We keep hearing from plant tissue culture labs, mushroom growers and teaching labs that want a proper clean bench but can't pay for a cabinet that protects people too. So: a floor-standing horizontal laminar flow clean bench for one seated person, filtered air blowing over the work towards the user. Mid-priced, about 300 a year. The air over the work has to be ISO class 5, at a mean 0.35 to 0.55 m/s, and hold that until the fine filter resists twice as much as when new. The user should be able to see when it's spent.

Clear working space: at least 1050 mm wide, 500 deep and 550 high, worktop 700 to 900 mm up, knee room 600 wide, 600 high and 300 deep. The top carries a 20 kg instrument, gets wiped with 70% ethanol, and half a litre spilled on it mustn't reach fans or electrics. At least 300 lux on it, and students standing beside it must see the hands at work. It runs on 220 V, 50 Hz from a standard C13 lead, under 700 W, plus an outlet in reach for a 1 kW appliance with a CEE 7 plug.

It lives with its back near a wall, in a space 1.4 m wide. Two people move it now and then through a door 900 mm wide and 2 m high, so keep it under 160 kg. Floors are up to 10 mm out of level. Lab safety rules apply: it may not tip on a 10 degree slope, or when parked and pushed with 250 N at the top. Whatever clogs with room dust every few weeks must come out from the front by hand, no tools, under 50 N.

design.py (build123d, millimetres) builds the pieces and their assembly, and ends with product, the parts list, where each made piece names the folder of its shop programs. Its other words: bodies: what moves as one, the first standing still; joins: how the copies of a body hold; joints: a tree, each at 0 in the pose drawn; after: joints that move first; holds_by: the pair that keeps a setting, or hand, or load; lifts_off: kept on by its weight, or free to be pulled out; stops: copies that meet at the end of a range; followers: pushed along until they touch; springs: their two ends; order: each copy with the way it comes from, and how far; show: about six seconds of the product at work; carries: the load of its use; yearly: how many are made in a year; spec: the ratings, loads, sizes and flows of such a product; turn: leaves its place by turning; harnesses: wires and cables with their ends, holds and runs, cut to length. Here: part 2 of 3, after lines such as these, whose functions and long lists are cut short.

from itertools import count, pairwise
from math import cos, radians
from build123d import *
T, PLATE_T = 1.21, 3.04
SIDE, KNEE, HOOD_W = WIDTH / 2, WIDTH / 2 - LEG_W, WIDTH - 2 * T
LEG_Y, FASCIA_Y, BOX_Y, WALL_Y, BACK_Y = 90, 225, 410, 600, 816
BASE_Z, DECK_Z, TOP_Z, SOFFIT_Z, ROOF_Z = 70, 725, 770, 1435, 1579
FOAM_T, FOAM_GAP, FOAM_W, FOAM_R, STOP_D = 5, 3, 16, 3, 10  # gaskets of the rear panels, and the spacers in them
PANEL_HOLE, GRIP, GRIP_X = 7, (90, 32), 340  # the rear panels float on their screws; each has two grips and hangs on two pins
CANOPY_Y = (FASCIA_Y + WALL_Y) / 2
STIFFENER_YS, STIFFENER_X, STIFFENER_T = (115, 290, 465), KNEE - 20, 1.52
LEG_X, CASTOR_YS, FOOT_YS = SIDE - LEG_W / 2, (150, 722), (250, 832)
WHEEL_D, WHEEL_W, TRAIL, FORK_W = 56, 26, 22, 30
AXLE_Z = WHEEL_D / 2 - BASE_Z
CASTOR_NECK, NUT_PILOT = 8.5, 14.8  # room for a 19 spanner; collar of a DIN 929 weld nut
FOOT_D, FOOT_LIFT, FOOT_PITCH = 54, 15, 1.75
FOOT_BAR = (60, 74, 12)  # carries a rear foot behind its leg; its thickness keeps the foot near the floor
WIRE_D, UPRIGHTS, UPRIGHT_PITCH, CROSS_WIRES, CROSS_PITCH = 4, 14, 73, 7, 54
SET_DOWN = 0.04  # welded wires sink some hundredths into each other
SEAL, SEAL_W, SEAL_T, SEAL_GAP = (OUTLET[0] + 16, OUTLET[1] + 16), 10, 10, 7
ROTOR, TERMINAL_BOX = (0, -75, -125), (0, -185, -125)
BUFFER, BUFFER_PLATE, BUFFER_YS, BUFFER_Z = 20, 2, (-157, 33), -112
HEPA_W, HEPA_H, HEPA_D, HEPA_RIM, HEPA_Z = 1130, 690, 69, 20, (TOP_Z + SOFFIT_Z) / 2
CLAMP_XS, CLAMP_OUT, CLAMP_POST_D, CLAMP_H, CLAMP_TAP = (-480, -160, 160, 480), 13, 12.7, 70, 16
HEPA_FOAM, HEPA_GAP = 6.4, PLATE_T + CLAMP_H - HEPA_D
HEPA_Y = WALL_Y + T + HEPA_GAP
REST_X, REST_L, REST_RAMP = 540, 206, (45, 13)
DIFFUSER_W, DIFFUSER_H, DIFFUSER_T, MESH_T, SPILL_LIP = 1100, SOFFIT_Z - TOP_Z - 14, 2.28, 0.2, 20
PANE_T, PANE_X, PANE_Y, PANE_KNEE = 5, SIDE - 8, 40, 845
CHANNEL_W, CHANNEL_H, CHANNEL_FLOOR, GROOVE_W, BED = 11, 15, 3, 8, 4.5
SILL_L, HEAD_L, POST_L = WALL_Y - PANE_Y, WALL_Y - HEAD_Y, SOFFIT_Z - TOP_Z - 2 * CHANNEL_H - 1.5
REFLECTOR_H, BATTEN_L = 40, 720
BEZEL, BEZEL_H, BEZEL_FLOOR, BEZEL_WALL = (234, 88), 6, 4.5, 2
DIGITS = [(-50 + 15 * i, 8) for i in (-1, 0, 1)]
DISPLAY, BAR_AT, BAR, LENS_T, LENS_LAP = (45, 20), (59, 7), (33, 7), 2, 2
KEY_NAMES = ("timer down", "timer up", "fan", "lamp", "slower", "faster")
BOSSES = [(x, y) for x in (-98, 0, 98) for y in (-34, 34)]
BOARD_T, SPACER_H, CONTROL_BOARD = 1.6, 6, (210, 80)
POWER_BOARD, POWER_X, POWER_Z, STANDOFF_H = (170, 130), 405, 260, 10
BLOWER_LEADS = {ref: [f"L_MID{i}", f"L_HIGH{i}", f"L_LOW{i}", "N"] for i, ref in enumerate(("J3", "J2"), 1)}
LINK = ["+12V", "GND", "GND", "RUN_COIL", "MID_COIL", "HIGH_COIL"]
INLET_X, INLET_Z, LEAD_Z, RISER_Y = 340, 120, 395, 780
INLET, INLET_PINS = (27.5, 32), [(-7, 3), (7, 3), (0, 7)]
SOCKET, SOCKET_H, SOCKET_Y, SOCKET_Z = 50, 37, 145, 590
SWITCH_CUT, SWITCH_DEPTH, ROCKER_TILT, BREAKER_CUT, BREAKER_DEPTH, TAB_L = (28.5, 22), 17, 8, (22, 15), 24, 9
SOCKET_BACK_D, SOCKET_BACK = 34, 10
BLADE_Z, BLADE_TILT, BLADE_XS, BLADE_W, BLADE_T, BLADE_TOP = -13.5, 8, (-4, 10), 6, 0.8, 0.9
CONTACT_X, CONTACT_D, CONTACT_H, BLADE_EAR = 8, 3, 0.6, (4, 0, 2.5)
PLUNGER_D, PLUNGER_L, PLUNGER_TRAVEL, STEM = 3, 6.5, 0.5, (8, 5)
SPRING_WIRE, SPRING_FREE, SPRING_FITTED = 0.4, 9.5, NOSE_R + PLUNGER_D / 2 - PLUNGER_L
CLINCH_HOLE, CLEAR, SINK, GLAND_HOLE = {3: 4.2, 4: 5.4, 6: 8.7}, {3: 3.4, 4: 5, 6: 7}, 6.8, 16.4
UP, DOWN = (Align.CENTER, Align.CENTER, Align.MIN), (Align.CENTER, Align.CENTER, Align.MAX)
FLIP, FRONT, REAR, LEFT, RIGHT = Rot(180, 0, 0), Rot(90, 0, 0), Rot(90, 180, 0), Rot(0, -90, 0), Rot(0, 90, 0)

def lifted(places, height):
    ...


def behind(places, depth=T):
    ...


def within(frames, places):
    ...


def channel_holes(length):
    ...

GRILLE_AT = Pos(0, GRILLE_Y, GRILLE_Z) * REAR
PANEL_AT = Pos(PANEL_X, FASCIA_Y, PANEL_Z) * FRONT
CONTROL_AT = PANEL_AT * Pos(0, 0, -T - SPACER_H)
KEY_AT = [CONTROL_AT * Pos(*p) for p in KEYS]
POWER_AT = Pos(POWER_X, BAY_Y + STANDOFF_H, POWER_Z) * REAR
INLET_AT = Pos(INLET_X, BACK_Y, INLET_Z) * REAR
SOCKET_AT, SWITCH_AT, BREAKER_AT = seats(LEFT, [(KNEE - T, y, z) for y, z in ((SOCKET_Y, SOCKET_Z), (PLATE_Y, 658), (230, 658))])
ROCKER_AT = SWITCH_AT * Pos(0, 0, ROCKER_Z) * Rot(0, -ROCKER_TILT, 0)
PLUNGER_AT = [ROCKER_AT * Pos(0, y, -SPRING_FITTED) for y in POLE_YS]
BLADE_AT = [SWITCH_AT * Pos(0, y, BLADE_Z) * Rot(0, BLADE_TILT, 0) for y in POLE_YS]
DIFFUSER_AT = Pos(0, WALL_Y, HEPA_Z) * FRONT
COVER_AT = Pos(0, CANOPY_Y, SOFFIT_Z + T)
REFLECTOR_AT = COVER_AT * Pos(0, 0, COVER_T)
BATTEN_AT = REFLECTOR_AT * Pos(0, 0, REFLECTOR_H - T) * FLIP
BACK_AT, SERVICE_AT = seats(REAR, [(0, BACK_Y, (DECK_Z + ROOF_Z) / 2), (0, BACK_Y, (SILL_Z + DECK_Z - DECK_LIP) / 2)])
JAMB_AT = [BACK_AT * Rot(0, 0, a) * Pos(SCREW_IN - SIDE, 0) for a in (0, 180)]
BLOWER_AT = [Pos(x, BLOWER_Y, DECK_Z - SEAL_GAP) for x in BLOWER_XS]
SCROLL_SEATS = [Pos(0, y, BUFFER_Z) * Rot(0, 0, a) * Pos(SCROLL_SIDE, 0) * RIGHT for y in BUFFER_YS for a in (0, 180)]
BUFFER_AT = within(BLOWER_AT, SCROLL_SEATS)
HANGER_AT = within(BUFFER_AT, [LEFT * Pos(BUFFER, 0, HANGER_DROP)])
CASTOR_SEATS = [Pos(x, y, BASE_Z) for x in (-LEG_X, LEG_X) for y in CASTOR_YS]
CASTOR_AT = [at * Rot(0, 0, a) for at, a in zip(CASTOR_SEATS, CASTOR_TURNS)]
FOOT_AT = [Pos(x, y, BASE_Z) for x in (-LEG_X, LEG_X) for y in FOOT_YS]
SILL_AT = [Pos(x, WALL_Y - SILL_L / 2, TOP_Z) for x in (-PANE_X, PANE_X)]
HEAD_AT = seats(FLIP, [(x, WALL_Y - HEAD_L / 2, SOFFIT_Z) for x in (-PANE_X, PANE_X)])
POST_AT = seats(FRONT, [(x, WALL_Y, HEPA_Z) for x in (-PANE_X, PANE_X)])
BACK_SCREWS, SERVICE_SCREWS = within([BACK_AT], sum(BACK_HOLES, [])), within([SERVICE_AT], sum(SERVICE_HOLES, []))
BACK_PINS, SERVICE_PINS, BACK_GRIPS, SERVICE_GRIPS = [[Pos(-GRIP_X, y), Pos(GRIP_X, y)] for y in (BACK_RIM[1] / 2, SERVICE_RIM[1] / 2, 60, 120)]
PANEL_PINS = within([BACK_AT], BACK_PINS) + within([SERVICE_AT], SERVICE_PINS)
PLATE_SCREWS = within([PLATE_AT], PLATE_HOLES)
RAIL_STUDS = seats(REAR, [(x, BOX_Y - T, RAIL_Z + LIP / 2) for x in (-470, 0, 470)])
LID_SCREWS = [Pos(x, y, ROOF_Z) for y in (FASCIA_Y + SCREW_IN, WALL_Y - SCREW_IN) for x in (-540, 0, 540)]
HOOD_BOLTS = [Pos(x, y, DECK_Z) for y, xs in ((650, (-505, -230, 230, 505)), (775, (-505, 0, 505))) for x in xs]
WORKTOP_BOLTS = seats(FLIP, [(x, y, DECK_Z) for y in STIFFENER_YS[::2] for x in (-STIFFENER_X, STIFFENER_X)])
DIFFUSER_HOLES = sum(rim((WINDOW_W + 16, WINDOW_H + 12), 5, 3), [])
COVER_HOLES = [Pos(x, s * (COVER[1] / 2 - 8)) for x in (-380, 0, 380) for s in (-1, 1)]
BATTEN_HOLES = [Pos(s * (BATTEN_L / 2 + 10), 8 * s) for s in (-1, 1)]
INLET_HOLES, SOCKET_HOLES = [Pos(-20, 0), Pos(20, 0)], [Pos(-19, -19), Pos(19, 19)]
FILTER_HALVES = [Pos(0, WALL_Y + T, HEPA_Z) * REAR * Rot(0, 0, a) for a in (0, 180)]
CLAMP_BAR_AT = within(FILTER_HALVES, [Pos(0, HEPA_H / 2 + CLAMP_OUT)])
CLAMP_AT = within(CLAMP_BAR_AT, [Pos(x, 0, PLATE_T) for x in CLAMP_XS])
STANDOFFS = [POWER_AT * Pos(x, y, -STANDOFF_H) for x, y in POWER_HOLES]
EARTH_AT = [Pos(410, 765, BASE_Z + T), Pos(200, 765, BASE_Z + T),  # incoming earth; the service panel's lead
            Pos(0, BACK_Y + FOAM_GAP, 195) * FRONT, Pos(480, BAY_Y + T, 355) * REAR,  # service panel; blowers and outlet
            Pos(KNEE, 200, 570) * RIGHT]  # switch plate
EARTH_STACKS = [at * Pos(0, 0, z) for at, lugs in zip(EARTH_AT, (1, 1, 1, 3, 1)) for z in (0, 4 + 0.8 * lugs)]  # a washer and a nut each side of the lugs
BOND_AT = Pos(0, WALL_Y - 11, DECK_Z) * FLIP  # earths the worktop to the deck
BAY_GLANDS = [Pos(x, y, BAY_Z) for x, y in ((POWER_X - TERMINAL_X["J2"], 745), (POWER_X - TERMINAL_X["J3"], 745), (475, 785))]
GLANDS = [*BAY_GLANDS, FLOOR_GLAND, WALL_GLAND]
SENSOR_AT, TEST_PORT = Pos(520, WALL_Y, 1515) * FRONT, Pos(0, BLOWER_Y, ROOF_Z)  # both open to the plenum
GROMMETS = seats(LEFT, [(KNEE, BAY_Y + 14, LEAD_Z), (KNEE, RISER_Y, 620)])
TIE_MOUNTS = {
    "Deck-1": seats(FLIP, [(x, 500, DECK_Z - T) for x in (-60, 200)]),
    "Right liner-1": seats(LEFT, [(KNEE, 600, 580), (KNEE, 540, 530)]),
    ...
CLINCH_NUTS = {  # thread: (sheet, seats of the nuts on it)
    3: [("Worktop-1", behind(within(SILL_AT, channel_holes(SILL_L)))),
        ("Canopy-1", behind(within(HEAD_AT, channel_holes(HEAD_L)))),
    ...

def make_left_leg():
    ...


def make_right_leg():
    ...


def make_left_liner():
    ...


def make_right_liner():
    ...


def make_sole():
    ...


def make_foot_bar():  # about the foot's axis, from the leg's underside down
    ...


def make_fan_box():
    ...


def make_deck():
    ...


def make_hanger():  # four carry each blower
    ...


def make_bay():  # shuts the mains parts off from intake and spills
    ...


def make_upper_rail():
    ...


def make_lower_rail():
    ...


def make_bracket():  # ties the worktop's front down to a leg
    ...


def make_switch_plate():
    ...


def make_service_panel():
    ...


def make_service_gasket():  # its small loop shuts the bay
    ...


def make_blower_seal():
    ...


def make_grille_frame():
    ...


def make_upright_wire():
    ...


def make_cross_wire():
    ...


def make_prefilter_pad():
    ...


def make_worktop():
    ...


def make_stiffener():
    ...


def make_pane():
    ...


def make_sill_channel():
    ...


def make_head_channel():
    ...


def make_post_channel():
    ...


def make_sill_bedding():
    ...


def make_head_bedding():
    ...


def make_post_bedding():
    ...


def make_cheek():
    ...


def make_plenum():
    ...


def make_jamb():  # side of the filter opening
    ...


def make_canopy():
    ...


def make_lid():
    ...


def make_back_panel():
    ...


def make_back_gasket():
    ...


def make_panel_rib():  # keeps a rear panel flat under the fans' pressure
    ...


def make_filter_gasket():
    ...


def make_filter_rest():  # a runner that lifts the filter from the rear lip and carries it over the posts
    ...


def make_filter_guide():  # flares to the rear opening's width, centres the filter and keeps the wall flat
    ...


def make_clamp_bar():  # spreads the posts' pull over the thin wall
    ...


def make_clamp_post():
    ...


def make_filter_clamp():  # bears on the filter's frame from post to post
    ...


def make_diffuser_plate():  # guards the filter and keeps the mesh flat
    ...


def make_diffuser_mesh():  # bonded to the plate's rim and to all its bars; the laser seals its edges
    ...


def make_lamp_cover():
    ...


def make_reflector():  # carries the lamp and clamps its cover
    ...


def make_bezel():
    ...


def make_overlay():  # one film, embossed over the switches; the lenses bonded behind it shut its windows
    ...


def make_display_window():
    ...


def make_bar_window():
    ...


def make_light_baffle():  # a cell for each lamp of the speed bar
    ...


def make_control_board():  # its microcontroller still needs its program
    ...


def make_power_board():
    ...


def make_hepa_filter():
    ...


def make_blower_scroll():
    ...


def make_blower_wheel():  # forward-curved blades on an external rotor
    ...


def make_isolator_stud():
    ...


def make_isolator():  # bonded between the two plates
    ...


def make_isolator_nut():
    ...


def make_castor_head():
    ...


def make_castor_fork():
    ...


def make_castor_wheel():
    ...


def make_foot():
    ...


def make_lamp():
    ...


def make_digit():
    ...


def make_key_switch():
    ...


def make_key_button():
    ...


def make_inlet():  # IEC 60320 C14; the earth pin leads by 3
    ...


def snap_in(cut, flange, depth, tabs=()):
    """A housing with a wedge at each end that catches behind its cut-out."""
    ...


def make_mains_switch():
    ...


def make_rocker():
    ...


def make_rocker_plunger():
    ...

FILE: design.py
def make_contact_blade():
    with BuildPart() as blade:
        with Locations((sum(BLADE_XS) / 2, 0, BLADE_TOP)):
            Box(BLADE_XS[1] - BLADE_XS[0], BLADE_W, BLADE_T, align=DOWN)
        Cylinder(BLADE_T / 2, BLADE_W, rotation=(90, 0, 0), mode=Mode.SUBTRACT)  # its seat on the terminal
        with Locations(BLADE_EAR):
            Box(BLADE_T, BLADE_W / 2, BLADE_EAR[2] - BLADE_TOP, align=DOWN)
            Cylinder(BLADE_T / 2, BLADE_W / 2, rotation=(90, 0, 0))
        with Locations((CONTACT_X, 0, BLADE_TOP)):
            Cylinder(CONTACT_D / 2, CONTACT_H, align=UP)
    return blade.part


def make_breaker():  # its button springs out at an overload; drawn as set
    with BuildPart() as breaker:
        add(snap_in(BREAKER_CUT, (25, 18), BREAKER_DEPTH, [(-5.5, 0), (5.5, 0)]))
        Cylinder(4.5, 5, align=UP)
    return breaker.part


def make_grip():  # a closed pocket, bedded in sealant
    with BuildPart() as grip:
        add(snap_in(GRIP, (GRIP[0] + 10, GRIP[1] + 10), 20))
        Box(GRIP[0] - 4, GRIP[1] - 4, 36, mode=Mode.SUBTRACT)
    return grip.part


def make_socket():  # CEE 7/3: a well of 39 x 17.5 for pins 19 long and 19 apart; its earth clips are left out
    with BuildPart() as socket:
        Box(SOCKET, SOCKET, SOCKET_H, align=UP)
        fillet(socket.edges().filter_by(Axis.Z), 3)
        Cylinder(SOCKET_BACK_D / 2, SOCKET_BACK, align=DOWN)  # holds the terminals
        with Locations((0, 0, SOCKET_H)):
            Hole(39 / 2, 17.5)
            with GridLocations(0, 19, 1, 2):
                Hole(5.5 / 2, 17.5 + 21)
            with Locations(*SOCKET_HOLES):
                CounterBoreHole(CLEAR[3] / 2, 3.3, SOCKET_H - 2)
    return socket.part


def make_pressure_sensor():  # the digits show the filter's drop, and flash when it is spent or a blower stops
    with BuildPart() as sensor:
        Cylinder(12, 50, align=UP)
        add(nut(8, 27, 10))
        Cylinder(8, 8, align=DOWN)
        Cylinder(1.5, 8, align=DOWN, mode=Mode.SUBTRACT)
    return sensor.part


def make_gland():
    with BuildPart() as gland:
        Cylinder(9, 23, align=UP)
        fillet(gland.edges().sort_by(Axis.Z)[-1], 4)
        add(nut(8, 19, 5))
        Cylinder(8, 8, align=DOWN)
        Hole(3.5)
    return gland.part


def make_grommet():
    with BuildPart() as grommet:
        Cylinder(10.5, 2, align=UP)
        Cylinder(8, T, align=DOWN)
        with Locations((0, 0, -T)):
            Cone(7.5, 8.7, 3, align=DOWN)
        Hole(6)
    return grommet.part


def make_test_plug():  # comes out for the aerosol sample of a leak test
    with BuildPart() as plug:
        add(make_grommet())
        Cylinder(7, 2, align=UP)
    return plug.part


def make_tie_mount():
    with BuildPart() as mount:
        Box(20, 20, 1.5, align=UP)
        Box(9, 6, 5, align=UP)
        with Locations((0, 0, 1.5)):
            Box(5, 6, 2, align=UP, mode=Mode.SUBTRACT)
    return mount.part


# ---------------------------------------------------------------- standard fasteners
def ring(bore, outside, height):
    with BuildPart() as part:
        Cylinder(outside / 2, height, align=UP)
        Hole(bore / 2)
    return part.part


def nut(d, flats, height):
    with BuildPart() as part:
        with BuildSketch():
            RegularPolygon(flats / 2, 6, major_radius=False)
            Circle(d / 2, mode=Mode.SUBTRACT)
        extrude(amount=height)
    return part.part


def make_weld_nut():
    with BuildPart() as part:
        add(nut(12, 19, 10))
        Cylinder(NUT_PILOT / 2 - 0.05, 1.4, align=DOWN)
        Hole(6)
    return part.part


def clinch_nut(d, outside, height):
    with BuildPart() as part:
        Cylinder(outside / 2, height, align=UP)
        Cylinder(CLINCH_HOLE[d] / 2, 0.9, align=DOWN)
        Hole(d / 2)
    return part.part


def pan_screw(d, length, head, height):
    with BuildPart() as part:
        Cylinder(head / 2, height, align=UP)
        fillet(part.edges().sort_by(Axis.Z)[-1], height / 2)
        Cylinder(d / 2, length, align=DOWN)
        with Locations(Pos(0, 0, height), Pos(0, 0, height) * Rot(0, 0, 90)):
            Box(d, d / 5, height, mode=Mode.SUBTRACT)
    return part.part


def make_panel_screw():  # with its captive washer
    with BuildPart() as part:
        Cylinder(6, 1, align=UP)
        with Locations((0, 0, 1)):
            add(pan_screw(4, 12, 8, 3.1))
    return part.part


def make_sunk_screw():
    with BuildPart() as part:
        Cone(1.5, 3.36, 1.86, align=DOWN)
        Cylinder(1.5, 8, align=DOWN)
        with BuildSketch():
            RegularPolygon(1, 6, major_radius=False)
        extrude(amount=-1.3, mode=Mode.SUBTRACT)
    return part.part


def bolt(length):
    with BuildPart() as part:
        with BuildSketch():
            RegularPolygon(5, 6, major_radius=False)
        extrude(amount=4)
        Cylinder(3, length, align=DOWN)
    return part.part


def placed(part, places):
    return [at * part for at in places]


def nut_seats(thread):
    return [at for _, places in CLINCH_NUTS[thread] for at in places]


PANEL_OUT = FOAM_GAP + T
SQUEEZED = Pos(0, 0, (FOAM_GAP - FOAM_T) / 2)  # all foam is drawn at its free thickness, into what squeezes it

if __name__ == "__main__":
    m3_screw, m4_screw, panel_screw = pan_screw(3, 6, 5.6, 2.4), pan_screw(4, 8, 8, 3.1), make_panel_screw()
    m4_nut = nut(4, 7, 3.2) + ring(4, 6.6, 5)
    assembly = Compound(children=[
        Location() * make_fan_box(),  # Fan box-1
        Location() * make_deck(),  # Deck-1
        Location() * make_left_leg(),  # Left leg-1
        Location() * make_right_leg(),  # Right leg-1
        Location() * make_left_liner(),  # Left liner-1
        Location() * make_right_liner(),  # Right liner-1
        Location() * make_bay(),  # Bay-1
        Location() * make_upper_rail(),  # Upper rail-1
        *placed(Cylinder(2, 10, align=UP), RAIL_STUDS),  # Rail stud
        *placed(m4_nut, lifted(RAIL_STUDS, 2 * T)),  # Rail nut
        Location() * make_lower_rail(),  # Lower rail-1
        *placed(make_sole(), [Pos(x, 0, BASE_Z + T) for x in (-LEG_X, LEG_X)]),  # Sole
        *placed(make_weld_nut(), lifted(CASTOR_SEATS + FOOT_AT[::2], T + PLATE_T)),  # Weld nut
        *placed(make_foot_bar(), FOOT_AT[1::2]),  # Foot bar
        *placed(make_bracket(), [Pos(0, STIFFENER_YS[0], DECK_Z) * Rot(0, 0, a) * Pos(STIFFENER_X, 0) for a in (180, 0)]),  # Bracket
        *placed(make_castor_head(), CASTOR_AT),  # Castor head
        *placed(make_castor_fork(), CASTOR_AT),  # Castor fork
        *placed(make_castor_wheel(), within(CASTOR_AT, [Pos(TRAIL, 0, AXLE_Z) * FRONT])),  # Castor wheel
        *placed(make_foot(), lifted(FOOT_AT, FOOT_LIFT - BASE_Z)),  # Foot
        *placed(nut(12, 18, 6), [at * Pos(0, 0, -drop) * FLIP for at, drop in zip(FOOT_AT, 2 * (0, FOOT_BAR[2]))]),  # Lock nut
        *placed(make_blower_scroll(), BLOWER_AT),  # Blower scroll
        *placed(make_blower_wheel(), within(BLOWER_AT, [Pos(*ROTOR) * RIGHT])),  # Blower wheel
        *placed(make_blower_seal(), lifted(BLOWER_AT, SEAL_GAP + 1.1 - SEAL_T)),  # Blower seal
        *placed(make_hanger(), HANGER_AT),  # Hanger
        *placed(make_isolator_stud(), BUFFER_AT),  # Isolator stud
        *placed(make_isolator(), BUFFER_AT),  # Isolator
        *placed(make_isolator_nut(), BUFFER_AT),  # Isolator nut
        *placed(ring(6.1, 11.8, 1.6), lifted(BUFFER_AT, BUFFER + PLATE_T)),  # Blower washer
        *placed(bolt(10), lifted(BUFFER_AT, BUFFER + PLATE_T + 1.6)),  # Blower bolt
        GRILLE_AT * make_grille_frame(),  # Grille frame-1
        *placed(make_upright_wire(), [GRILLE_AT * at * Pos(0, 0, T + WIRE_D / 2) * FRONT for at in GridLocations(UPRIGHT_PITCH, 0, UPRIGHTS, 1)]),  # Upright wire
        *placed(make_cross_wire(), [GRILLE_AT * at * Pos(0, 0, T + 1.5 * WIRE_D - SET_DOWN) * RIGHT for at in GridLocations(0, CROSS_PITCH, 1, CROSS_WIRES)]),  # Cross wire
        GRILLE_AT * Pos(0, 0, T + 2 * WIRE_D) * make_prefilter_pad(),  # Prefilter pad-1
        SERVICE_AT * SQUEEZED * make_service_gasket(),  # Service gasket-1
        *placed(ring(5.3, STOP_D, FOAM_GAP), SERVICE_SCREWS),  # Service spacer
        SERVICE_AT * Pos(0, 0, FOAM_GAP) * make_service_panel(),  # Service panel-1
        *placed(panel_screw, lifted(SERVICE_SCREWS, PANEL_OUT)),  # Service screw
        Location() * make_worktop(),  # Worktop-1
        *placed(make_stiffener(), [Pos(0, y, DECK_Z) for y in STIFFENER_YS]),  # Stiffener
        *placed(bolt(12), lifted(WORKTOP_BOLTS[:2], PLATE_T + 0.8) + lifted(WORKTOP_BOLTS[2:], T + 0.8)),  # Worktop bolt
        *placed(ring(6.4, 11, 0.8), lifted(WORKTOP_BOLTS[:2], PLATE_T) + lifted(WORKTOP_BOLTS[2:], T)),  # Worktop washer
        BOND_AT * Pos(0, 0, T) * ring(4.3, 8, 0.8),  # Bonding washer-1
        BOND_AT * Pos(0, 0, T + 0.8) * m4_screw,  # Bonding screw-1
        Location() * make_plenum(),  # Plenum-1
        Location() * make_canopy(),  # Canopy-1
        *placed(make_cheek(), [Pos(-SIDE, 0), Pos(SIDE - T, 0)]),  # Cheek
        *placed(make_jamb(), JAMB_AT),  # Jamb
        *placed(ring(6.4, 11, 0.8), lifted(HOOD_BOLTS, T)),  # Hood washer
        *placed(bolt(12), lifted(HOOD_BOLTS, T + 0.8)),  # Hood bolt
        *placed(make_filter_rest(), [Pos(x, (WALL_Y + BACK_Y) / 2, DECK_Z + T) for x in (-REST_X, REST_X)]),  # Filter rest
        Pos(0, HEPA_Y, HEPA_Z) * REAR * make_hepa_filter(),  # HEPA filter-1
        Pos(0, HEPA_Y - (HEPA_GAP + HEPA_FOAM) / 2, HEPA_Z) * REAR * make_filter_gasket(),  # Filter gasket-1
        *placed(make_filter_guide(), within(FILTER_HALVES, [Pos(HEPA_W / 2 + 2, 0)])),  # Filter guide
        *placed(make_clamp_bar(), CLAMP_BAR_AT),  # Clamp bar
        *placed(make_clamp_post(), lifted(CLAMP_AT, CLAMP_H / 2)),  # Clamp post
        *placed(make_filter_clamp(), lifted(CLAMP_BAR_AT, PLATE_T + CLAMP_H)),  # Filter clamp
        *placed(ring(6.1, 11.8, 1.6), lifted(CLAMP_AT, CLAMP_H + PLATE_T)),  # Clamp washer
        *placed(bolt(16), lifted(CLAMP_AT, CLAMP_H + PLATE_T + 1.6)),  # Clamp bolt
        DIFFUSER_AT * make_diffuser_plate(),  # Diffuser plate-1
        DIFFUSER_AT * Pos(0, 0, DIFFUSER_T) * make_diffuser_mesh(),  # Diffuser mesh-1
        *placed(make_sunk_screw(), lifted(within([DIFFUSER_AT], DIFFUSER_HOLES), DIFFUSER_T)),  # Diffuser screw
        SENSOR_AT * make_pressure_sensor(),  # Pressure sensor-1
        TEST_PORT * make_test_plug(),  # Test plug-1
        BACK_AT * SQUEEZED * make_back_gasket(),  # Back gasket-1
        *placed(ring(5.3, STOP_D, FOAM_GAP), BACK_SCREWS),  # Back spacer
        BACK_AT * Pos(0, 0, FOAM_GAP) * make_back_panel(),  # Back panel-1
        *placed(make_panel_rib(), behind([BACK_AT * Pos(0, -140), BACK_AT * Pos(0, 140), SERVICE_AT * Pos(0, 30)], -FOAM_GAP)),  # Panel rib
        *placed(panel_screw, lifted(BACK_SCREWS, PANEL_OUT)),  # Back screw
        *placed(Cylinder(2, 10, align=UP), lifted(PANEL_PINS, -T)),  # Hanging pin
        *placed(make_grip(), lifted(within([BACK_AT], BACK_GRIPS) + within([SERVICE_AT], SERVICE_GRIPS), PANEL_OUT)),  # Grip
        Pos(0, CANOPY_Y, ROOF_Z) * make_lid(),  # Lid-1
        *placed(m4_screw, lifted(LID_SCREWS, T)),  # Lid screw
        *placed(make_sill_channel(), SILL_AT),  # Sill channel
        *placed(make_head_channel(), HEAD_AT),  # Head channel
        *placed(make_post_channel(), POST_AT),  # Post channel
        *placed(make_sill_bedding(), SILL_AT),  # Sill bedding
        *placed(make_head_bedding(), HEAD_AT),  # Head bedding
        *placed(make_post_bedding(), POST_AT),  # Post bedding
        *placed(make_sunk_screw(), lifted(within(SILL_AT, channel_holes(SILL_L)), CHANNEL_FLOOR)),  # Sill screw
        *placed(make_sunk_screw(), lifted(within(HEAD_AT, channel_holes(HEAD_L)), CHANNEL_FLOOR)),  # Head screw
        *placed(make_pane(), [Plane.YZ.offset(x - PANE_T / 2).location for x in (-PANE_X, PANE_X)]),  # Pane
        COVER_AT * make_lamp_cover(),  # Lamp cover-1
        REFLECTOR_AT * make_reflector(),  # Reflector-1
        *placed(Cylinder(2, 10, align=UP), lifted(within([COVER_AT], COVER_HOLES), -T)),  # Reflector stud
        *placed(m4_nut, lifted(within([REFLECTOR_AT], COVER_HOLES), T)),  # Reflector nut
        BATTEN_AT * make_lamp(),  # Lamp-1
        *placed(m4_screw, lifted(within([BATTEN_AT], BATTEN_HOLES), 2)),  # Batten screw
        PANEL_AT * make_bezel(),  # Bezel-1
        PANEL_AT * Pos(0, 0, BEZEL_FLOOR) * make_overlay(),  # Overlay-1
        PANEL_AT * Pos(*DIGITS[1], BEZEL_FLOOR - LENS_T) * make_display_window(),  # Display window-1
        PANEL_AT * Pos(*BAR_AT, BEZEL_FLOOR - LENS_T) * make_bar_window(),  # Bar window-1
        PANEL_AT * Pos(*BAR_AT, BEZEL_FLOOR - LENS_T) * make_light_baffle(),  # Light baffle-1
        CONTROL_AT * Pos(0, 0, -BOARD_T) * make_control_board(),  # Control board-1
        *placed(ring(6.4, 12, SPACER_H), [CONTROL_AT * Pos(*p) for p in BOSSES]),  # Spacer
        *placed(pan_screw(2.9, 9.5, 5.5, 2.4), behind([CONTROL_AT * Pos(*p) for p in BOSSES], BOARD_T)),  # Bezel screw
        *placed(make_digit(), [CONTROL_AT * Pos(*p) for p in DIGITS]),  # Digit
        *placed(make_key_switch(), KEY_AT),  # Key switch
        *placed(make_key_button(), KEY_AT),  # Key button
        POWER_AT * make_power_board(),  # Power board-1
        *placed(ring(3, CLINCH_HOLE[3], STANDOFF_H), STANDOFFS),  # Standoff
        *placed(m3_screw, lifted(STANDOFFS, STANDOFF_H + BOARD_T)),  # Board screw
        INLET_AT * make_inlet(),  # Inlet-1
        *placed(make_sunk_screw(), lifted(within([INLET_AT], INLET_HOLES), 3)),  # Inlet screw
        Location() * make_switch_plate(),  # Switch plate-1
        *placed(ring(4.3, 8, 0.8), lifted(PLATE_SCREWS, T)),  # Plate washer
        *placed(m4_screw, lifted(PLATE_SCREWS, T + 0.8)),  # Plate screw
        SWITCH_AT * make_mains_switch(),  # Mains switch-1
        ROCKER_AT * make_rocker(),  # Rocker-1
        *placed(ring(PLUNGER_D - 2 * SPRING_WIRE, PLUNGER_D, SPRING_FITTED), PLUNGER_AT),  # Rocker spring
        *placed(make_rocker_plunger(), PLUNGER_AT),  # Rocker plunger
        *placed(make_contact_blade(), BLADE_AT),  # Contact blade
        BREAKER_AT * make_breaker(),  # Breaker-1
        SOCKET_AT * make_socket(),  # Socket-1
        *placed(m3_screw, lifted(within([SOCKET_AT], SOCKET_HOLES), 2)),  # Socket screw
        *placed(Cylinder(2, 16, align=UP), lifted(EARTH_AT, -T)),  # Earth stud
        *placed(nut(4, 7, 3.2), lifted(EARTH_STACKS, 0.8)),  # Earth nut
        *placed(ring(4.3, 8, 0.8), EARTH_STACKS),  # Earth washer
        *placed(make_gland(), GLANDS),  # Gland
        *placed(nut(16, 22, 5), behind(GLANDS + [SENSOR_AT])),  # Gland nut
        *placed(make_grommet(), GROMMETS),  # Grommet
        *placed(make_tie_mount(), sum(TIE_MOUNTS.values(), [])),  # Tie mount
        *placed(clinch_nut(3, 6.3, 1.5), nut_seats(3)),  # M3 clinch nut
        *placed(clinch_nut(4, 7.9, 2), nut_seats(4)),  # M4 clinch nut
        *placed(clinch_nut(6, 11, 4), nut_seats(6)),  # M6 clinch nut
    ])


# ---------------------------------------------------------------- product
# Two blowers of 550 m3/h give 0.46 m/s over the diffuser's 0.66 m2 against 320 Pa, of which a loaded filter takes 250.
def copies(name, last, first=1):
    return [f"{name}-{i}" for i in range(first, last + 1)]


def made(material, finish, *names):
    return {n: {"folder": n.lower().replace(" ", "_"), "material": material, "finish": finish} for n in names}


def standard(size, *names):
    return {n: {"bought": size} for n in names}


def unit(name, material, finish, grams, *threads):
    return {"bought": name, "material": material, "finish": finish, "grams": grams, "threads": list(threads)}


def thread(male, d, pitch, start, end, at=Pos()):
    return {"male": male, "d": d, "pitch": pitch, "from": point(at, 0, 0, start), "to": point(at, 0, 0, end)}


def point(place, *local):
    return [round(v, 3) for v in (place * Pos(*local)).position]


def way(place, *local):
    return [round(v, 6) for v in (place * Pos(*local)).position - place.position]


def joined(how, host, guests):
    return [[host, guest, how] for guest in guests]


def paired(how, guests, hosts):
    return [[guest, host, how] for guest, host in zip(guests, hosts)]


def put(names, *moves):
    """One step of assembly; the moves lead from the piece's place outward."""
    return {"put": [names] if isinstance(names, str) else names} | ({"path": [list(m) for m in moves]} if moves else {})


def built(name, steps, *moves):
    return [{"group": name, "steps": steps}, put("@" + name, *moves)]


def numbered(name, table):
    numbers = count(1)
    return [(host, [f"{name}-{next(numbers)}" for _ in places], places) for host, places in table]


NUTS = [row for d, sheets in CLINCH_NUTS.items() for row in numbered(f"M{d} clinch nut", sheets)]
MOUNTS = numbered("Tie mount", TIE_MOUNTS.items())
TIES = [(name, at) for _, names, places in MOUNTS for name, at in zip(names, places)]
X, Y, Z = Vector(1, 0, 0), Vector(0, 1, 0), Vector(0, 0, 1)


def nutted(sheet, *away):
    """A sheet, and the steps that press its clinch nuts in."""
    return [put(sheet)] + [put(names, way(places[0], 0, 0, 25), *away) for host, names, places in NUTS if host == sheet]


WHITE = "#eeeef2 paint"
BLOWER = "double-inlet centrifugal blower 146, 220 V 275 W, 550 m3/h at 320 Pa, three speeds of 1800 to 2600 rpm, with run capacitor, thermal protector and inlet guards"
CASTOR = "swivel castor 56 x 26, stem M12 x 20, 80 kg"
ISOLATOR = "rubber buffer mount 20 x 20 M6, stud 18 mm and tapped hole"
ROCKER = f"mains rocker switch, 2-pole, 16 A 250 V, 5 N, snap-in, cut-out 28.5 x 22, 6.3 mm tabs; plunger springs {SPRING_WIRE} x {PLUNGER_D}, free length {SPRING_FREE}, 2.1 N/mm"
SWITCH = "light-touch key switch 12 x 12, 12 high, 1.6 N, 0.3 travel"
GLAND = "nylon sealing gland M16 x 1.5, tightened on a 7 mm cable"
FOUR, POLES = range(1, 5), (1, 2)
FRONT_IN, REAR_IN, FOOT_TURN, FOOT_OUT = [round(360 * mm / FOOT_PITCH) for mm in (14, 14 - FOOT_BAR[2], FOOT_LIFT, FOOT_LIFT + 14)]  # wound home at the front and rear, on the floor, castors raised

PIECES = {
    **made("steel DC01", WHITE, "Fan box", "Deck", "Left leg", "Right leg", "Left liner", "Right liner", "Sole", "Bay", "Upper rail", "Lower rail",
           "Bracket", "Grille frame", "Service panel", "Stiffener", "Plenum", "Canopy", "Cheek", "Jamb", "Filter rest", "Filter guide", "Clamp bar",
           "Back panel", "Panel rib", "Lid", "Reflector", "Hanger", "Switch plate"),
    **made("mild steel S235", WHITE, "Upright wire", "Cross wire"),  # cold-drawn mesh wire
    **made("steel DC01", "zinc steel", "Filter clamp"),
    **made("stainless steel 304", "stainless steel", "Worktop"),
    **made("aluminium 5052-H32", WHITE, "Diffuser plate"),
    **made("fabric", "#e6eaf4 fabric", "Diffuser mesh"),
    "Clamp post": {"folder": "clamp_post", "material": "mild steel S235", "finish": WHITE, "threads": [thread(False, 6, 1, CLAMP_H / 2, CLAMP_H / 2 - CLAMP_TAP)]},
    "Foot bar": {"folder": "foot_bar", "material": "mild steel S235", "finish": WHITE, "threads": [thread(False, 12, FOOT_PITCH, -FOOT_BAR[2], 0)]},
    **made("aluminium 6063-T6", "aluminium", "Sill channel", "Head channel", "Post channel"),
    **made("silicone", "light grey rubber", "Sill bedding", "Head bedding", "Post bedding"),
    **made("soda-lime glass", "clear", "Pane"),  # toughened safety glass, EN 12150
    **made("foam", "dark grey rubber", "Service gasket", "Back gasket", "Filter gasket"),  # soft closed-cell EPDM sponge
    **made("foam", "dark grey rubber", "Blower seal"),  # semi-closed EPDM foam of 3 kPa, so that the blower floats
    **made("felt", "#c0c5ce felt", "Prefilter pad"),  # open polyester filter fleece, drawn solid
    **made("PC", "frosted white plastic", "Lamp cover"),
    **made("ABS", "white plastic", "Bezel"),
    "Overlay": {"folder": "overlay", "material": "PET", "finish": "#1a5db0 plastic", "flexible": True},
    **made("PC", "clear", "Display window"),
    **made("resin", "black plastic", "Light baffle"),
    **made("PC", "#e09a70 translucent plastic", "Bar window"),
    **made("FR4", "green", "Control board", "Power board"),
    "HEPA filter": unit("mini-pleat HEPA filter H14, 1130 x 690 x 69, 110 Pa at 0.45 m/s, with face guards", "glass paper in an aluminium frame", "white", 6500),
    "Blower scroll": unit(BLOWER, "galvanised steel", "zinc steel", 3000, *[thread(False, 6, 1, 0, -6, at) for at in SCROLL_SEATS]),
    "Blower wheel": unit(BLOWER, "galvanised steel", "zinc steel", 1500),
    "Isolator stud": unit(ISOLATOR, "zinc steel", "zinc steel", 8.6, thread(True, 6, 1, 0, -18)),
    "Isolator": unit(ISOLATOR, "rubber, 55 shore a", "black rubber", 5.6),
    "Isolator nut": unit(ISOLATOR, "zinc steel", "zinc steel", 5.8, thread(False, 6, 1, BUFFER, BUFFER - 6)),
    "Castor head": unit(CASTOR, "zinc steel", "zinc steel", 55, thread(True, 12, FOOT_PITCH, 0, 20)),
    "Castor fork": unit(CASTOR, "zinc steel", "zinc steel", 80),
    "Castor wheel": unit(CASTOR, "PA6", "#4a4a50 plastic", 60),
    "Foot": unit("levelling foot M12 x 65, fixed steel base 54, 300 kg", "steel", "chrome", 190, thread(True, 12, FOOT_PITCH, 35, 100)),
    "Lamp": unit("LED batten lamp 12 V 13 W, 1400 lm, 760 long", "aluminium and PC", "white plastic", 260),
    "Digit": unit("seven-segment LED display 14.2 mm, common cathode", "epoxy", "#77736c plastic", 2),
    "Key switch": unit(SWITCH, "PA6", "black plastic", 0.85),
    "Key button": unit(SWITCH, "acetal (POM)", "grey plastic", 0.44),
    "Inlet": unit("IEC appliance inlet C14, 10 A, with fuse, screwed, 4.8 mm tabs", "PA6", "black plastic", 18),
    "Mains switch": unit(ROCKER, "PA6", "light grey plastic", 9.3),

    "Rocker": unit(ROCKER, "PA6", "light grey plastic", 3.6),
    "Rocker spring": unit(ROCKER, "spring steel", "steel", 0.07),
    "Rocker plunger": unit(ROCKER, "PA6", "white plastic", 0.05),
    "Contact blade": unit(ROCKER, "copper", "silver", 0.68),  # silver plated, and greased under the plunger
    "Breaker": unit("thermal circuit breaker 5 A 250 V, push to reset, snap-in, cut-out 22 x 15", "PA6", "light grey plastic", 12),
    "Socket": unit("panel socket outlet CEE 7/3, 250 V 16 A, 50 x 50, screw terminals", "PA6", "black plastic", 60),
    "Pressure sensor": unit("low-pressure sensor 0 to 500 Pa gauge, 5 V, output 0.5 to 4.5 V, sealed M16 x 1.5 nose, with lead", "PA6", "black plastic", 45, thread(True, 16, 1.5, 0, -8)),
    "Test plug": unit("quick-fit rubber grommet, blind, for a 16 mm hole, 1.2 mm panel", "rubber", "light grey rubber", 1.6),
    "Grip": unit("snap-in pocket pull 100 x 42, closed back, cut-out 90 x 32, 1.2 mm panel, 250 N", "ABS", "light grey plastic", 18),
    "Gland": unit(GLAND, "PA6", "light grey plastic", 6, thread(True, 16, 1.5, 0, -8)),
    "Gland nut": unit("gland lock nut M16 x 1.5, nylon", "PA6", "light grey plastic", 1.3, thread(False, 16, 1.5, 0, 5)),
    "Grommet": unit("quick-fit rubber grommet for a 16 mm hole, 16 x 12, 1.2 mm panel", "rubber", "black rubber", 1.4),
    "Tie mount": unit("self-adhesive cable tie mount 20 x 20", "PA6", "white plastic", 1),
    "Spacer": unit("round spacer M6 x 6, bore 6.4, outside 12, nylon", "PA6", "white plastic", 0.5),
    "Weld nut": unit("hexagon weld nut M12, DIN 929", "mild steel S235", "steel", 14, thread(False, 12, FOOT_PITCH, -1.4, 10)),
    **{f"{name} washer": unit("toothed lock washer M4, DIN 6798 A, 4.3 x 8", "spring steel", "zinc steel", 0.2) for name in ("Earth", "Bonding", "Plate")},  # teeth that bite through the coat, drawn flat
    **{f"{name} washer": unit("toothed lock washer M6, DIN 6798 A, 6.4 x 11", "spring steel", "zinc steel", 0.4) for name in ("Hood", "Worktop")},
    **{f"{name} washer": unit("spring lock washer M6, DIN 127 B, 6.1 x 11.8 x 1.6", "spring steel", "zinc steel", 0.8) for name in ("Blower", "Clamp")},
    **{f"{name} spacer": unit("round spacer M5 x 3, bore 5.3, outside 10, nylon", "PA6", "white plastic", 0.2) for name in ("Service", "Back")},
    **{f"{name} screw": unit("cross recess pan head screw M4 x 12 with captive washer 12 x 1, ISO 10644", "steel", "zinc steel", 2.8, thread(True, 4, 0.7, 0, -11))
       for name in ("Service", "Back")},
    **standard("ISO7045 M4x8", "Lid screw", "Batten screw", "Bonding screw", "Plate screw"),
    "Diffuser screw": {"bought": "ISO10642 M3x8", "finish": WHITE},
    **standard("ISO7045 M3x6", "Board screw", "Socket screw"),
    **standard("ISO10642 M3x8", "Sill screw", "Head screw", "Inlet screw"),
    **standard("ISO4017 M6x12", "Hood bolt", "Worktop bolt"),
    **standard("TAPPING 2.9x9.5", "Bezel screw"),
    **standard("ISO10511 M4", "Reflector nut", "Rail nut"),
    **standard("ISO4032 M4", "Earth nut"),
    **{name: {"bought": "STUD M4x10", "finish": WHITE} for name in ("Rail stud", "Reflector stud", "Hanging pin")},
    **standard("ISO4017 M6x10", "Blower bolt"),
    **standard("STUD M4x16", "Earth stud"),
    **standard("ISO4017 M6x16", "Clamp bolt"),
    **standard("ISO4035 M12", "Lock nut"),
    **standard("STANDOFF M3x10", "Standoff"),
    **{f"M{d} clinch nut": {"bought": f"CLINCH M{d}"} for d in CLINCH_NUTS},  # those in the worktop are of hardened stainless steel
}

JOINS = [  # laps, wire crossings and nuts are resistance welded; posts, foot bars, edges and corners by TIG, airtight round the plenum
    *joined("weld", "Fan box-1", ["Deck-1", "Left liner-1", "Right liner-1", "Bay-1", "Lower rail-1"]),
    *joined("weld", "Left liner-1", ["Left leg-1", "Deck-1", "Bracket-1"]),
    *joined("weld", "Right liner-1", ["Right leg-1", "Deck-1", "Bracket-2", "Bay-1"]),
    *joined("weld", "Sole-1", ["Left leg-1", *copies("Weld nut", 2), "Weld nut-5"]),
    *joined("weld", "Sole-2", ["Right leg-1", *copies("Weld nut", 4, 3), "Weld nut-6"]),
    *paired("weld", copies("Foot bar", 2), ["Left leg-1", "Right leg-1"]),
    *joined("weld", "Plenum-1", ["Canopy-1", *copies("Cheek", 2), *copies("Jamb", 2), *copies("Filter rest", 2), *copies("Filter guide", 2), *copies("Clamp bar", 2)]),
    *joined("weld", "Clamp bar-1", copies("Clamp post", 4)), *joined("weld", "Clamp bar-2", copies("Clamp post", 8, 5)),
    *joined("weld", "Deck-1", copies("Hanger", 8)),
    *joined("weld", "Canopy-1", copies("Cheek", 2)),
    *paired("weld", copies("Jamb", 2), ["Cheek-2", "Cheek-1"]),
    *paired("weld", copies("Panel rib", 3), ["Back panel-1", "Back panel-1", "Service panel-1"]),
    *joined("weld", "Grille frame-1", copies("Upright wire", UPRIGHTS)),
    *[[cross, upright, "weld"] for cross in copies("Cross wire", CROSS_WIRES) for upright in copies("Upright wire", UPRIGHTS)],
    *[join for sheet, names, _ in NUTS for join in joined("press", sheet, names)],
    *joined("press", "Bay-1", copies("Standoff", 6)),
    *joined("press", "Upper rail-1", copies("Rail stud", 3)),
    *paired("press", copies("Hanging pin", 4), ["Plenum-1", "Plenum-1", "Deck-1", "Deck-1"]),
    *joined("press", "Canopy-1", copies("Reflector stud", 6)),
    *paired("press", copies("Earth stud", 5), ["Fan box-1", "Fan box-1", "Service panel-1", "Bay-1", "Switch plate-1"]),
    *joined("snap", "Right liner-1", copies("Grommet", 2)), ["Plenum-1", "Test plug-1", "snap"],
    *joined("snap", "Switch plate-1", ["Mains switch-1", "Breaker-1"]),
    *paired("snap", copies("Grip", 4), ["Back panel-1", "Back panel-1", "Service panel-1", "Service panel-1"]),
    ["Prefilter pad-1", "Grille frame-1", "press"],
    *joined("solder", "Control board-1", copies("Digit", 3) + copies("Key switch", 6)),
    *[join for sheet, names, _ in MOUNTS for join in joined("glue", sheet, names)],
    *joined("glue", "Worktop-1", copies("Stiffener", 3)),  # structural adhesive
    ["Worktop-1", "Plenum-1", "glue"],  # silicone sealant keeps spills from the blowers
    *paired("glue", copies("Castor head", 4), copies("Weld nut", 4)),  # thread locker
    *joined("glue", "Overlay-1", ["Bezel-1", "Display window-1", "Bar window-1"]), ["Light baffle-1", "Bar window-1", "glue"],
    *joined("glue", "Plenum-1", copies("Post channel", 2)), ["Diffuser mesh-1", "Diffuser plate-1", "glue"],
    *[[f"{edge} bedding-{i}", other, "glue"] for edge in ("Sill", "Head", "Post") for i in (1, 2) for other in (f"{edge} channel-{i}", f"Pane-{i}")],  # silicone sealant
    *paired("glue", ["Service gasket-1", "Back gasket-1", "Filter gasket-1", *copies("Blower seal", 2)], ["Service panel-1", "Back panel-1", "HEPA filter-1", *copies("Blower scroll", 2)]),
]


def leg_steps(side, sole, inward):
    weld_nuts = [f"Weld nut-{n}" for n in (2 * sole - 1, 2 * sole, sole + 4)]
    return [*nutted(f"{side} leg-1", 80 * inward), put(f"Foot bar-{sole}", -20 * Z), *built(f"{side} sole", [put(f"Sole-{sole}"), put(weld_nuts, 20 * Z)], 80 * inward)]


def earth_steps(stud, *moves):
    return [put(f"Earth {part}-{i}", *moves) for i in (2 * stud - 1, 2 * stud) for part in ("washer", "nut")]


def blower_steps(i):
    buffers = [put([f"{part}-{n}" for part in ("Isolator stud", "Isolator", "Isolator nut")], way(at, 0, 0, 30)) for n, at in enumerate(SCROLL_SEATS, 4 * i - 3)]
    return [put([f"Blower scroll-{i}", f"Blower wheel-{i}"]), put(f"Blower seal-{i}", 20 * Z), *buffers]


def clamp_bar_steps(i):
    return built(f"clamp bar {i}", [put(f"Clamp bar-{i}"), put(copies("Clamp post", 4 * i, 4 * i - 3), 20 * Y)], 10 * Y, 1300 * X)


ORDER = [  # each weldment is powder coated, its threads masked, before anything is screwed, stuck or wedged to it
    # base weldment
    *nutted("Fan box-1", 1200 * X), put(copies("Earth stud", 2), -20 * Z),
    put("Lower rail-1", -60 * Y),
    *built("bay", [put("Bay-1"), put(copies("Standoff", 6) + ["Earth stud-4"], -20 * Y)], 700 * Z),
    *built("deck", [*nutted("Deck-1", -40 * Z), put(copies("Hanging pin", 4, 3), -30 * Y, -40 * Z), put(copies("Hanger", 8), -40 * Z)], 160 * Z),
    *built("right liner", [*nutted("Right liner-1"), put("Bracket-2", -40 * X)], 60 * X),
    *built("left liner", [put("Left liner-1"), put("Bracket-1", 40 * X)], -60 * X),
    *built("left leg", leg_steps("Left", 1, X), -80 * X),
    *built("right leg", leg_steps("Right", 2, -X), 80 * X),
    *[put([f"Castor {part}-{i}" for part in ("head", "fork", "wheel")], -40 * Z) for i in FOUR],
    *[step for i in FOUR for step in built(f"foot {i}", [put(f"Foot-{i}"), put(f"Lock nut-{i}", 70 * Z)], -130 * Z)],
    # hood weldment
    *built("hood", [
        *nutted("Plenum-1", 1300 * X), put(copies("Hanging pin", 2), -30 * Y, 1300 * X), *clamp_bar_steps(1), *clamp_bar_steps(2),
        put(copies("Filter rest", 2), 60 * Z, 250 * Y), put(copies("Filter guide", 2), 250 * Y),
        *built("canopy", [*nutted("Canopy-1", 1300 * X), put(copies("Reflector stud", 6), -20 * Z)], -40 * Y),
        *built("left cheek", [*nutted("Jamb-2"), put("Cheek-1", -20 * X)], -40 * X),
        *built("right cheek", [*nutted("Jamb-1"), put("Cheek-2", 20 * X)], 40 * X),
        put("Gland-4", 40 * Z, -40 * X, 120 * Y), put("Gland nut-4", -40 * Z)], 40 * Z),
    *[put(copies(f"Hood {part}", len(HOOD_BOLTS)), 60 * Z, 250 * Y) for part in ("washer", "bolt")],
    # blowers and electrics
    *built("left blower", blower_steps(1), -30 * Z, 320 * Y), *built("right blower", blower_steps(2), -30 * Z, 320 * Y),
    *[put(copies(f"Blower {part}", 8)[i::2], out * X, -30 * Z, 300 * Y) for part in ("washer", "bolt") for i, out in enumerate((30, -30))],
    put(copies("Gland", 3), 40 * Z, 120 * Y), put("Gland-5", 250 * Y),
    put(copies("Gland nut", 3), -40 * Z, 120 * Y), put("Gland nut-5", -50 * Y, 100 * Z),
    put("Pressure sensor-1", -50 * Y, 100 * Z), put("Gland nut-6", 250 * Y), put("Test plug-1", 20 * Z),
    put(copies("Grommet", 2), -20 * X, 120 * Y), put("Tie mount-14", -100 * X, 200 * Y), put("Tie mount-15", -20 * X, -100 * Y, -100 * X, -200 * Y),
    *[put(name, way(at, 0, 0, 35), 350 * Y) for name, at in TIES[2:10]], put(MOUNTS[0][1], -280 * Z, 350 * Y),
    put("Power board-1", 120 * Y), put(copies("Board screw", 6), 120 * Y),
    put("Inlet-1", 50 * Y), put(copies("Inlet screw", 2), 20 * Y),
    *built("bezel", [put("Bezel-1"), put("Overlay-1", -20 * Y), put(["Display window-1", "Bar window-1"], 20 * Y), put("Light baffle-1", 20 * Y)], -160 * Y),
    put(copies("Spacer", 6), 40 * Y, 120 * Z),
    *built("control board", [put("Control board-1"), put(copies("Digit", 3), -20 * Y),
                             *[put([f"Key switch-{i}", f"Key button-{i}"], -20 * Y) for i in range(1, 7)]], 50 * Y, 120 * Z),
    put(copies("Bezel screw", 6), 40 * Y, 120 * Z),
    put("Lamp cover-1", 160 * Z),
    *built("lamp", [*nutted("Reflector-1"), put("Lamp-1", -60 * Z), put(copies("Batten screw", 2), -60 * Z), put(MOUNTS[-2][1], 20 * Z)], 160 * Z),
    put(copies("Reflector nut", 6), 160 * Z),
    *earth_steps(1, 120 * Z, 100 * Y), *earth_steps(2, 120 * Z, 100 * Y), *earth_steps(4, 120 * Y),
    # work zone
    *built("worktop", [*nutted("Worktop-1", -25 * Y, -80 * Z), *built("front stiffener", nutted("Stiffener-1", 40 * Z), -60 * Z), put("Stiffener-2", -60 * Z),
                       *built("rear stiffener", nutted("Stiffener-3", 40 * Z), -60 * Z)], 5 * Z, -620 * Y),
    *[put(copies(f"Worktop {part}", 2), -30 * Z, -200 * Y) for part in ("washer", "bolt")],
    *[put(copies(f"Worktop {part}", 4, 3), -60 * Z, 400 * Y) for part in ("washer", "bolt")],
    *[put(f"Bonding {part}-1", -60 * Z, 400 * Y) for part in ("washer", "screw")],
    *built("diffuser", [put("Diffuser plate-1"), put("Diffuser mesh-1", -20 * Y)], -650 * Y), put(copies("Diffuser screw", len(DIFFUSER_HOLES)), -650 * Y),
    put(copies("Sill channel", 2) + copies("Head channel", 2), -650 * Y),
    put(copies("Sill screw", 4), 30 * Z, -650 * Y), put(copies("Head screw", 4), -30 * Z, -650 * Y),
    put(copies("Sill bedding", 2) + copies("Head bedding", 2), -650 * Y),
    put(copies("Post channel", 2), -650 * Y), put(copies("Post bedding", 2), -650 * Y), put(copies("Pane", 2), -650 * Y),
    # filters and covers
    *built("prefilter", [put("Grille frame-1"), put(copies("Upright wire", UPRIGHTS), 30 * Y), put(copies("Cross wire", CROSS_WIRES), 30 * Y),
                         put("Prefilter pad-1", 30 * Y)], 20 * Z, -60 * Y, -130 * Z, -400 * Y),
    *built("upper rail", [put("Upper rail-1"), put(copies("Rail stud", 3), -70 * Y)], -60 * Y, 30 * Z, -400 * Y), put(copies("Rail nut", 3), 420 * Y),
    *built("switch plate", [*nutted("Switch plate-1"), put("Earth stud-5", -30 * X), *earth_steps(5, 30 * X),
                            put(["Mains switch-1", "Rocker-1", *copies("Rocker spring", 2), *copies("Rocker plunger", 2), *copies("Contact blade", 2)], -40 * X),
                            put("Breaker-1", -40 * X), put("Socket-1", -40 * X), put(copies("Socket screw", 2), -60 * X)], -80 * X, -200 * Y),
    *[put(copies(f"Plate {part}", 4), -60 * X, -200 * Y) for part in ("washer", "screw")],
    *built("filter", [put("HEPA filter-1"), put("Filter gasket-1", -20 * Y)], 250 * Y),
    put(copies("Filter clamp", 2), 30 * Y, 30 * Z, 150 * Y),
    *[put(copies(f"Clamp {part}", 8), 30 * Y, 30 * Z, 150 * Y) for part in ("washer", "bolt")],
    *built("back", [put("Back panel-1"), put(copies("Panel rib", 2), -30 * Y), put(copies("Grip", 2), 30 * Y), put("Back gasket-1", -30 * Y),
                    put(copies("Back spacer", len(BACK_SCREWS)), -30 * Y)], 40 * Y), put(copies("Back screw", len(BACK_SCREWS)), 20 * Y),
    *built("service", [put("Service panel-1"), put("Panel rib-3", -30 * Y), put("Earth stud-3", 30 * Y), put(copies("Grip", 4, 3), 30 * Y), *earth_steps(3, -30 * Y),
                       put("Service gasket-1", -30 * Y), put(copies("Service spacer", len(SERVICE_SCREWS)), -30 * Y)], 40 * Y), put(copies("Service screw", len(SERVICE_SCREWS)), 20 * Y),
    put("Lid-1", 20 * Z), put(copies("Lid screw", 6), 20 * Z),
]


def ties(d, *numbers):
    return {f"tie {n}": {"tie": TIES[n - 1][0], "at": point(TIES[n - 1][1], 0, 0, 5 + d / 2), "along": way(TIES[n - 1][1], 1, 0, 0)} for n in numbers}


def glands(*numbers):
    return {f"gland {n}": {"by": f"Gland-{n}", "at": point(GLANDS[n - 1], 0, 0, 7.5), "along": way(GLANDS[n - 1], 0, 0, 1)} for n in numbers}


def header(board_name, ref):
    return {"board": f"{board_name} board-1", "ref": ref}


def end(piece, by, at, out, **more):
    return {"on": piece, "by": by, "at": at, "out": out, **more}


def lug(stud, layer, out):
    return end(f"Earth stud-{stud}", "ring M4", point(EARTH_AT[stud - 1], 0, 0, 4 + 0.8 * layer), out, row=way(EARTH_AT[stud - 1], 0, 0, 1))


def stripped(at, along):
    return {"by": "strip", "at": at, "along": along}


def tabs(piece, at, x, depth, row):
    return end(piece, "spade 6.3", point(at, x, 0, -depth - TAB_L), X, row=row, pitch=11)


def cable(name, kind, d, start, finish, holds, run, cores, ends={}, tails=(), wires=()):
    """One jacketed cable; its cores (net, colour, amps) go pin to pin, and on as wires from a stripped end."""
    return {"name": name, "after": "Earth nut-7", "ends": {"a": start, "b": finish} | ends, "holds": holds, "runs": [["a", *run, "b"], *tails], "wires": wires,
            "cables": [{"kind": kind, "d": d, "from": "a", "to": "b", "cores": [[net, str(i), str(i), colour, amps] for i, (net, colour, amps) in enumerate(cores, 1)]}]}


def blower_cable(name, i, ref, holds, run, earth_out, earth_run):
    lead = end(f"Blower scroll-{i}", "lead", point(BLOWER_AT[i - 1] * Pos(50, 0), *TERMINAL_BOX), X)
    cores = list(zip(BLOWER_LEADS[ref] + ["PE"], ("black", "brown", "grey", "blue", "green-yellow"), (1.1, 1.3, 0.9, 1.3, 0)))
    return cable(name, "5x0.75 cable", 7, lead, stripped(point(BAY_GLANDS[2 - i], 0, 0, -30), -Z), holds, run, cores,
                 {"board": header("Power", ref), "stud": lug(4, i, earth_out)}, [["b", 65, "board"], ["b", *earth_run, "stud"]],
                 [[net, f"b.{n}", "stud.1" if net == "PE" else f"board.{n}", f"0.75 mm2 {colour}", amps] for n, (net, colour, amps) in enumerate(cores, 1)])


MAINS = [("L_IN", "brown", 7.6, "inlet.1", "supply.1"), ("N_IN", "blue", 7.6, "inlet.2", "supply.2"), ("L", "black", 2.6, "board.1", "load.1"),
         ("N", "grey", 2.6, "board.2", "load.2"), ("PE", "green-yellow", 0, "stud.1", "socket.2")]  # each core, and its ends in the bay and in the leg

HARNESSES = [
    {"name": "Earth", "after": "Earth nut-1",
     "ends": {"inlet": end("Inlet-1", "spade 4.8", point(INLET_AT, *INLET_PINS[2], -32), -Y), "stud": lug(1, 0, -X)},
     "runs": [["inlet", 110, [365, 745, 115], "stud"]], "wires": [["PE", "inlet.1", "stud.1", "1.5 mm2 green-yellow"]]},
    {"name": "Panel bond", "after": "Earth nut-3", "ends": {"base": lug(2, 0, -Y), "panel": lug(3, 0, -X)},  # the panel's last nut is done up after its lug
     "runs": [["base", 550, [170, 690, 100], [20, 650, 120], [-100, 720, 150], [-80, 790, 185], "panel"]], "wires": [["PE", "base.1", "panel.1", "1.5 mm2 green-yellow"]]},
    cable("Mains", "5x1 cable", 7.7, stripped([405, 730, LEAD_Z], -X), stripped([590, 275, 600], -Y), ties(6, 5, 6) | ties(7.7, 7, 14, 15),
          [96, "tie 7", 230, point(GROMMETS[0]), [575, 734, 440], "tie 14", 370, "tie 15", 35], [core[:3] for core in MAINS],
          {"inlet": end("Inlet-1", "spade 4.8", point(INLET_AT, 0, INLET_PINS[0][1], -32), -Y, row=X, pitch=14), "board": header("Power", "J1"), "stud": lug(4, 0, -X),
           "supply": tabs("Mains switch-1", SWITCH_AT, 0, SWITCH_DEPTH, Y), "load": tabs("Mains switch-1", SWITCH_AT, 10, SWITCH_DEPTH, Y), "plate": lug(5, 0, Y + Z),
           "breaker": tabs("Breaker-1", BREAKER_AT, 0, BREAKER_DEPTH, Z), "socket": end("Socket-1", "ferrule", point(SOCKET_AT, 0, 0, -SOCKET_BACK), X, row=Y, pitch=9.5)},
          [["a", 180, [310, 750, 385], "tie 6", 121, "tie 5", 110, "inlet"], ["a", 110, "board"], ["a", 130, [385, 726, 372], [420, 726, 355], "stud"],
           *[{"via": ["b", length, [588, y, z], to], "cover": "sleeve"} for to, length, y, z in (
               ("supply", 150, 215, 615), ("load", 175, 185, 610), ("breaker", 120, 235, 610), ("socket", 195, 180, 560), ("plate", 110, 240, 590))]],
          [[net, f"{side}.{n}", to, f"1 mm2 {colour}", amps] for n, (net, colour, amps, *both) in enumerate(MAINS, 1) for side, to in zip("ab", both)]
          + [["L", "load.1", "breaker.1", "1 mm2 brown", 5], ["L_OUTLET", "breaker.2", "socket.1", "1 mm2 brown", 5], ["N", "load.2", "socket.3", "1 mm2 blue", 5],
             ["PE", "socket.2", "plate.1", "1 mm2 green-yellow"]]),
    blower_cable("Left blower", 1, "J3", ties(7, 1, 2, 3) | glands(2), [228, "tie 1", 262, "tie 2", 435, [470, 540, 700], "tie 3", 260, "gland 2", 38], Z - X, [90, [445, 760, 360]]),
    blower_cable("Right blower", 2, "J2", ties(7, 4) | glands(1), [245, "tie 4", 310, "gland 1", 38], -Z - X, [150, [420, 770, 345]]),
    cable("Panel link", "6x0.34 cable", 6.8, header("Power", "J5"), header("Control", "J1"), glands(3, 4, 5) | ties(6.8, 8, 9, 10, 11),  # its ferrules pass the glands
          [410, [470, 760, 130], [475, 790, 220], "gland 3", 365, point(GROMMETS[1]), "gland 4", 168, "tie 8", 277, "tie 9", 277, "tie 10", 270, "gland 5", 260, "tie 11", 195],
          zip(LINK, ("red", "black", "blue", "white", "yellow", "orange"), (1.3, 0.7, 0.7, 0.06, 0.11, 0.11))),
    cable("Lamp lead", "2x0.34 cable", 4.6, end("Lamp-1", "lead", point(BATTEN_AT, BATTEN_L / 2, 0, 10), X), header("Control", "J2"), ties(4.6, 12),
          [225, point(BATTEN_AT, 450, -30, 0), point(BATTEN_AT, 425, -60, -10), "tie 12", 190], [("+12V", "red", 1.1), ("LAMP", "black", 1.1)]),
    cable("Sensor lead", "3x0.25 cable", 4.3, end("Pressure sensor-1", "lead", point(SENSOR_AT, 0, 0, 50), -Y), header("Control", "J4"), ties(4.3, 13),
          [365, [480, 500, 1540], [300, 480, 1530], "tie 13", 195], [("+5V", "red", 0.01), ("GND", "black", 0.01), ("PRESSURE", "white", 0.001)]),
]

product = {
    "name": "Horizontal laminar flow clean bench",
    "yearly": 300,
    "pieces": PIECES,
    "bodies": {
        "cabinet": [],
        "grille": ["Grille frame-1", "Prefilter pad-1", *copies("Upright wire", UPRIGHTS), *copies("Cross wire", CROSS_WIRES)],
        "rocker": ["Rocker-1", *copies("Rocker spring", 2)],
        **{f"{body} {i}": [f"{piece}-{i}"] for i in POLES for body, piece in (("plunger", "Rocker plunger"), ("blade", "Contact blade"))},
        **{f"blower {i}": [f"Blower wheel-{i}"] for i in (1, 2)},
        **{f"{name} key": [f"Key button-{i}"] for i, name in enumerate(KEY_NAMES, 1)},
        **{f"{body} {i}": [f"{piece}-{i}"] for i in FOUR for body, piece in (("fork", "Castor fork"), ("wheel", "Castor wheel"), ("foot", "Foot"), ("lock nut", "Lock nut"))},
    },
    "joins": JOINS,
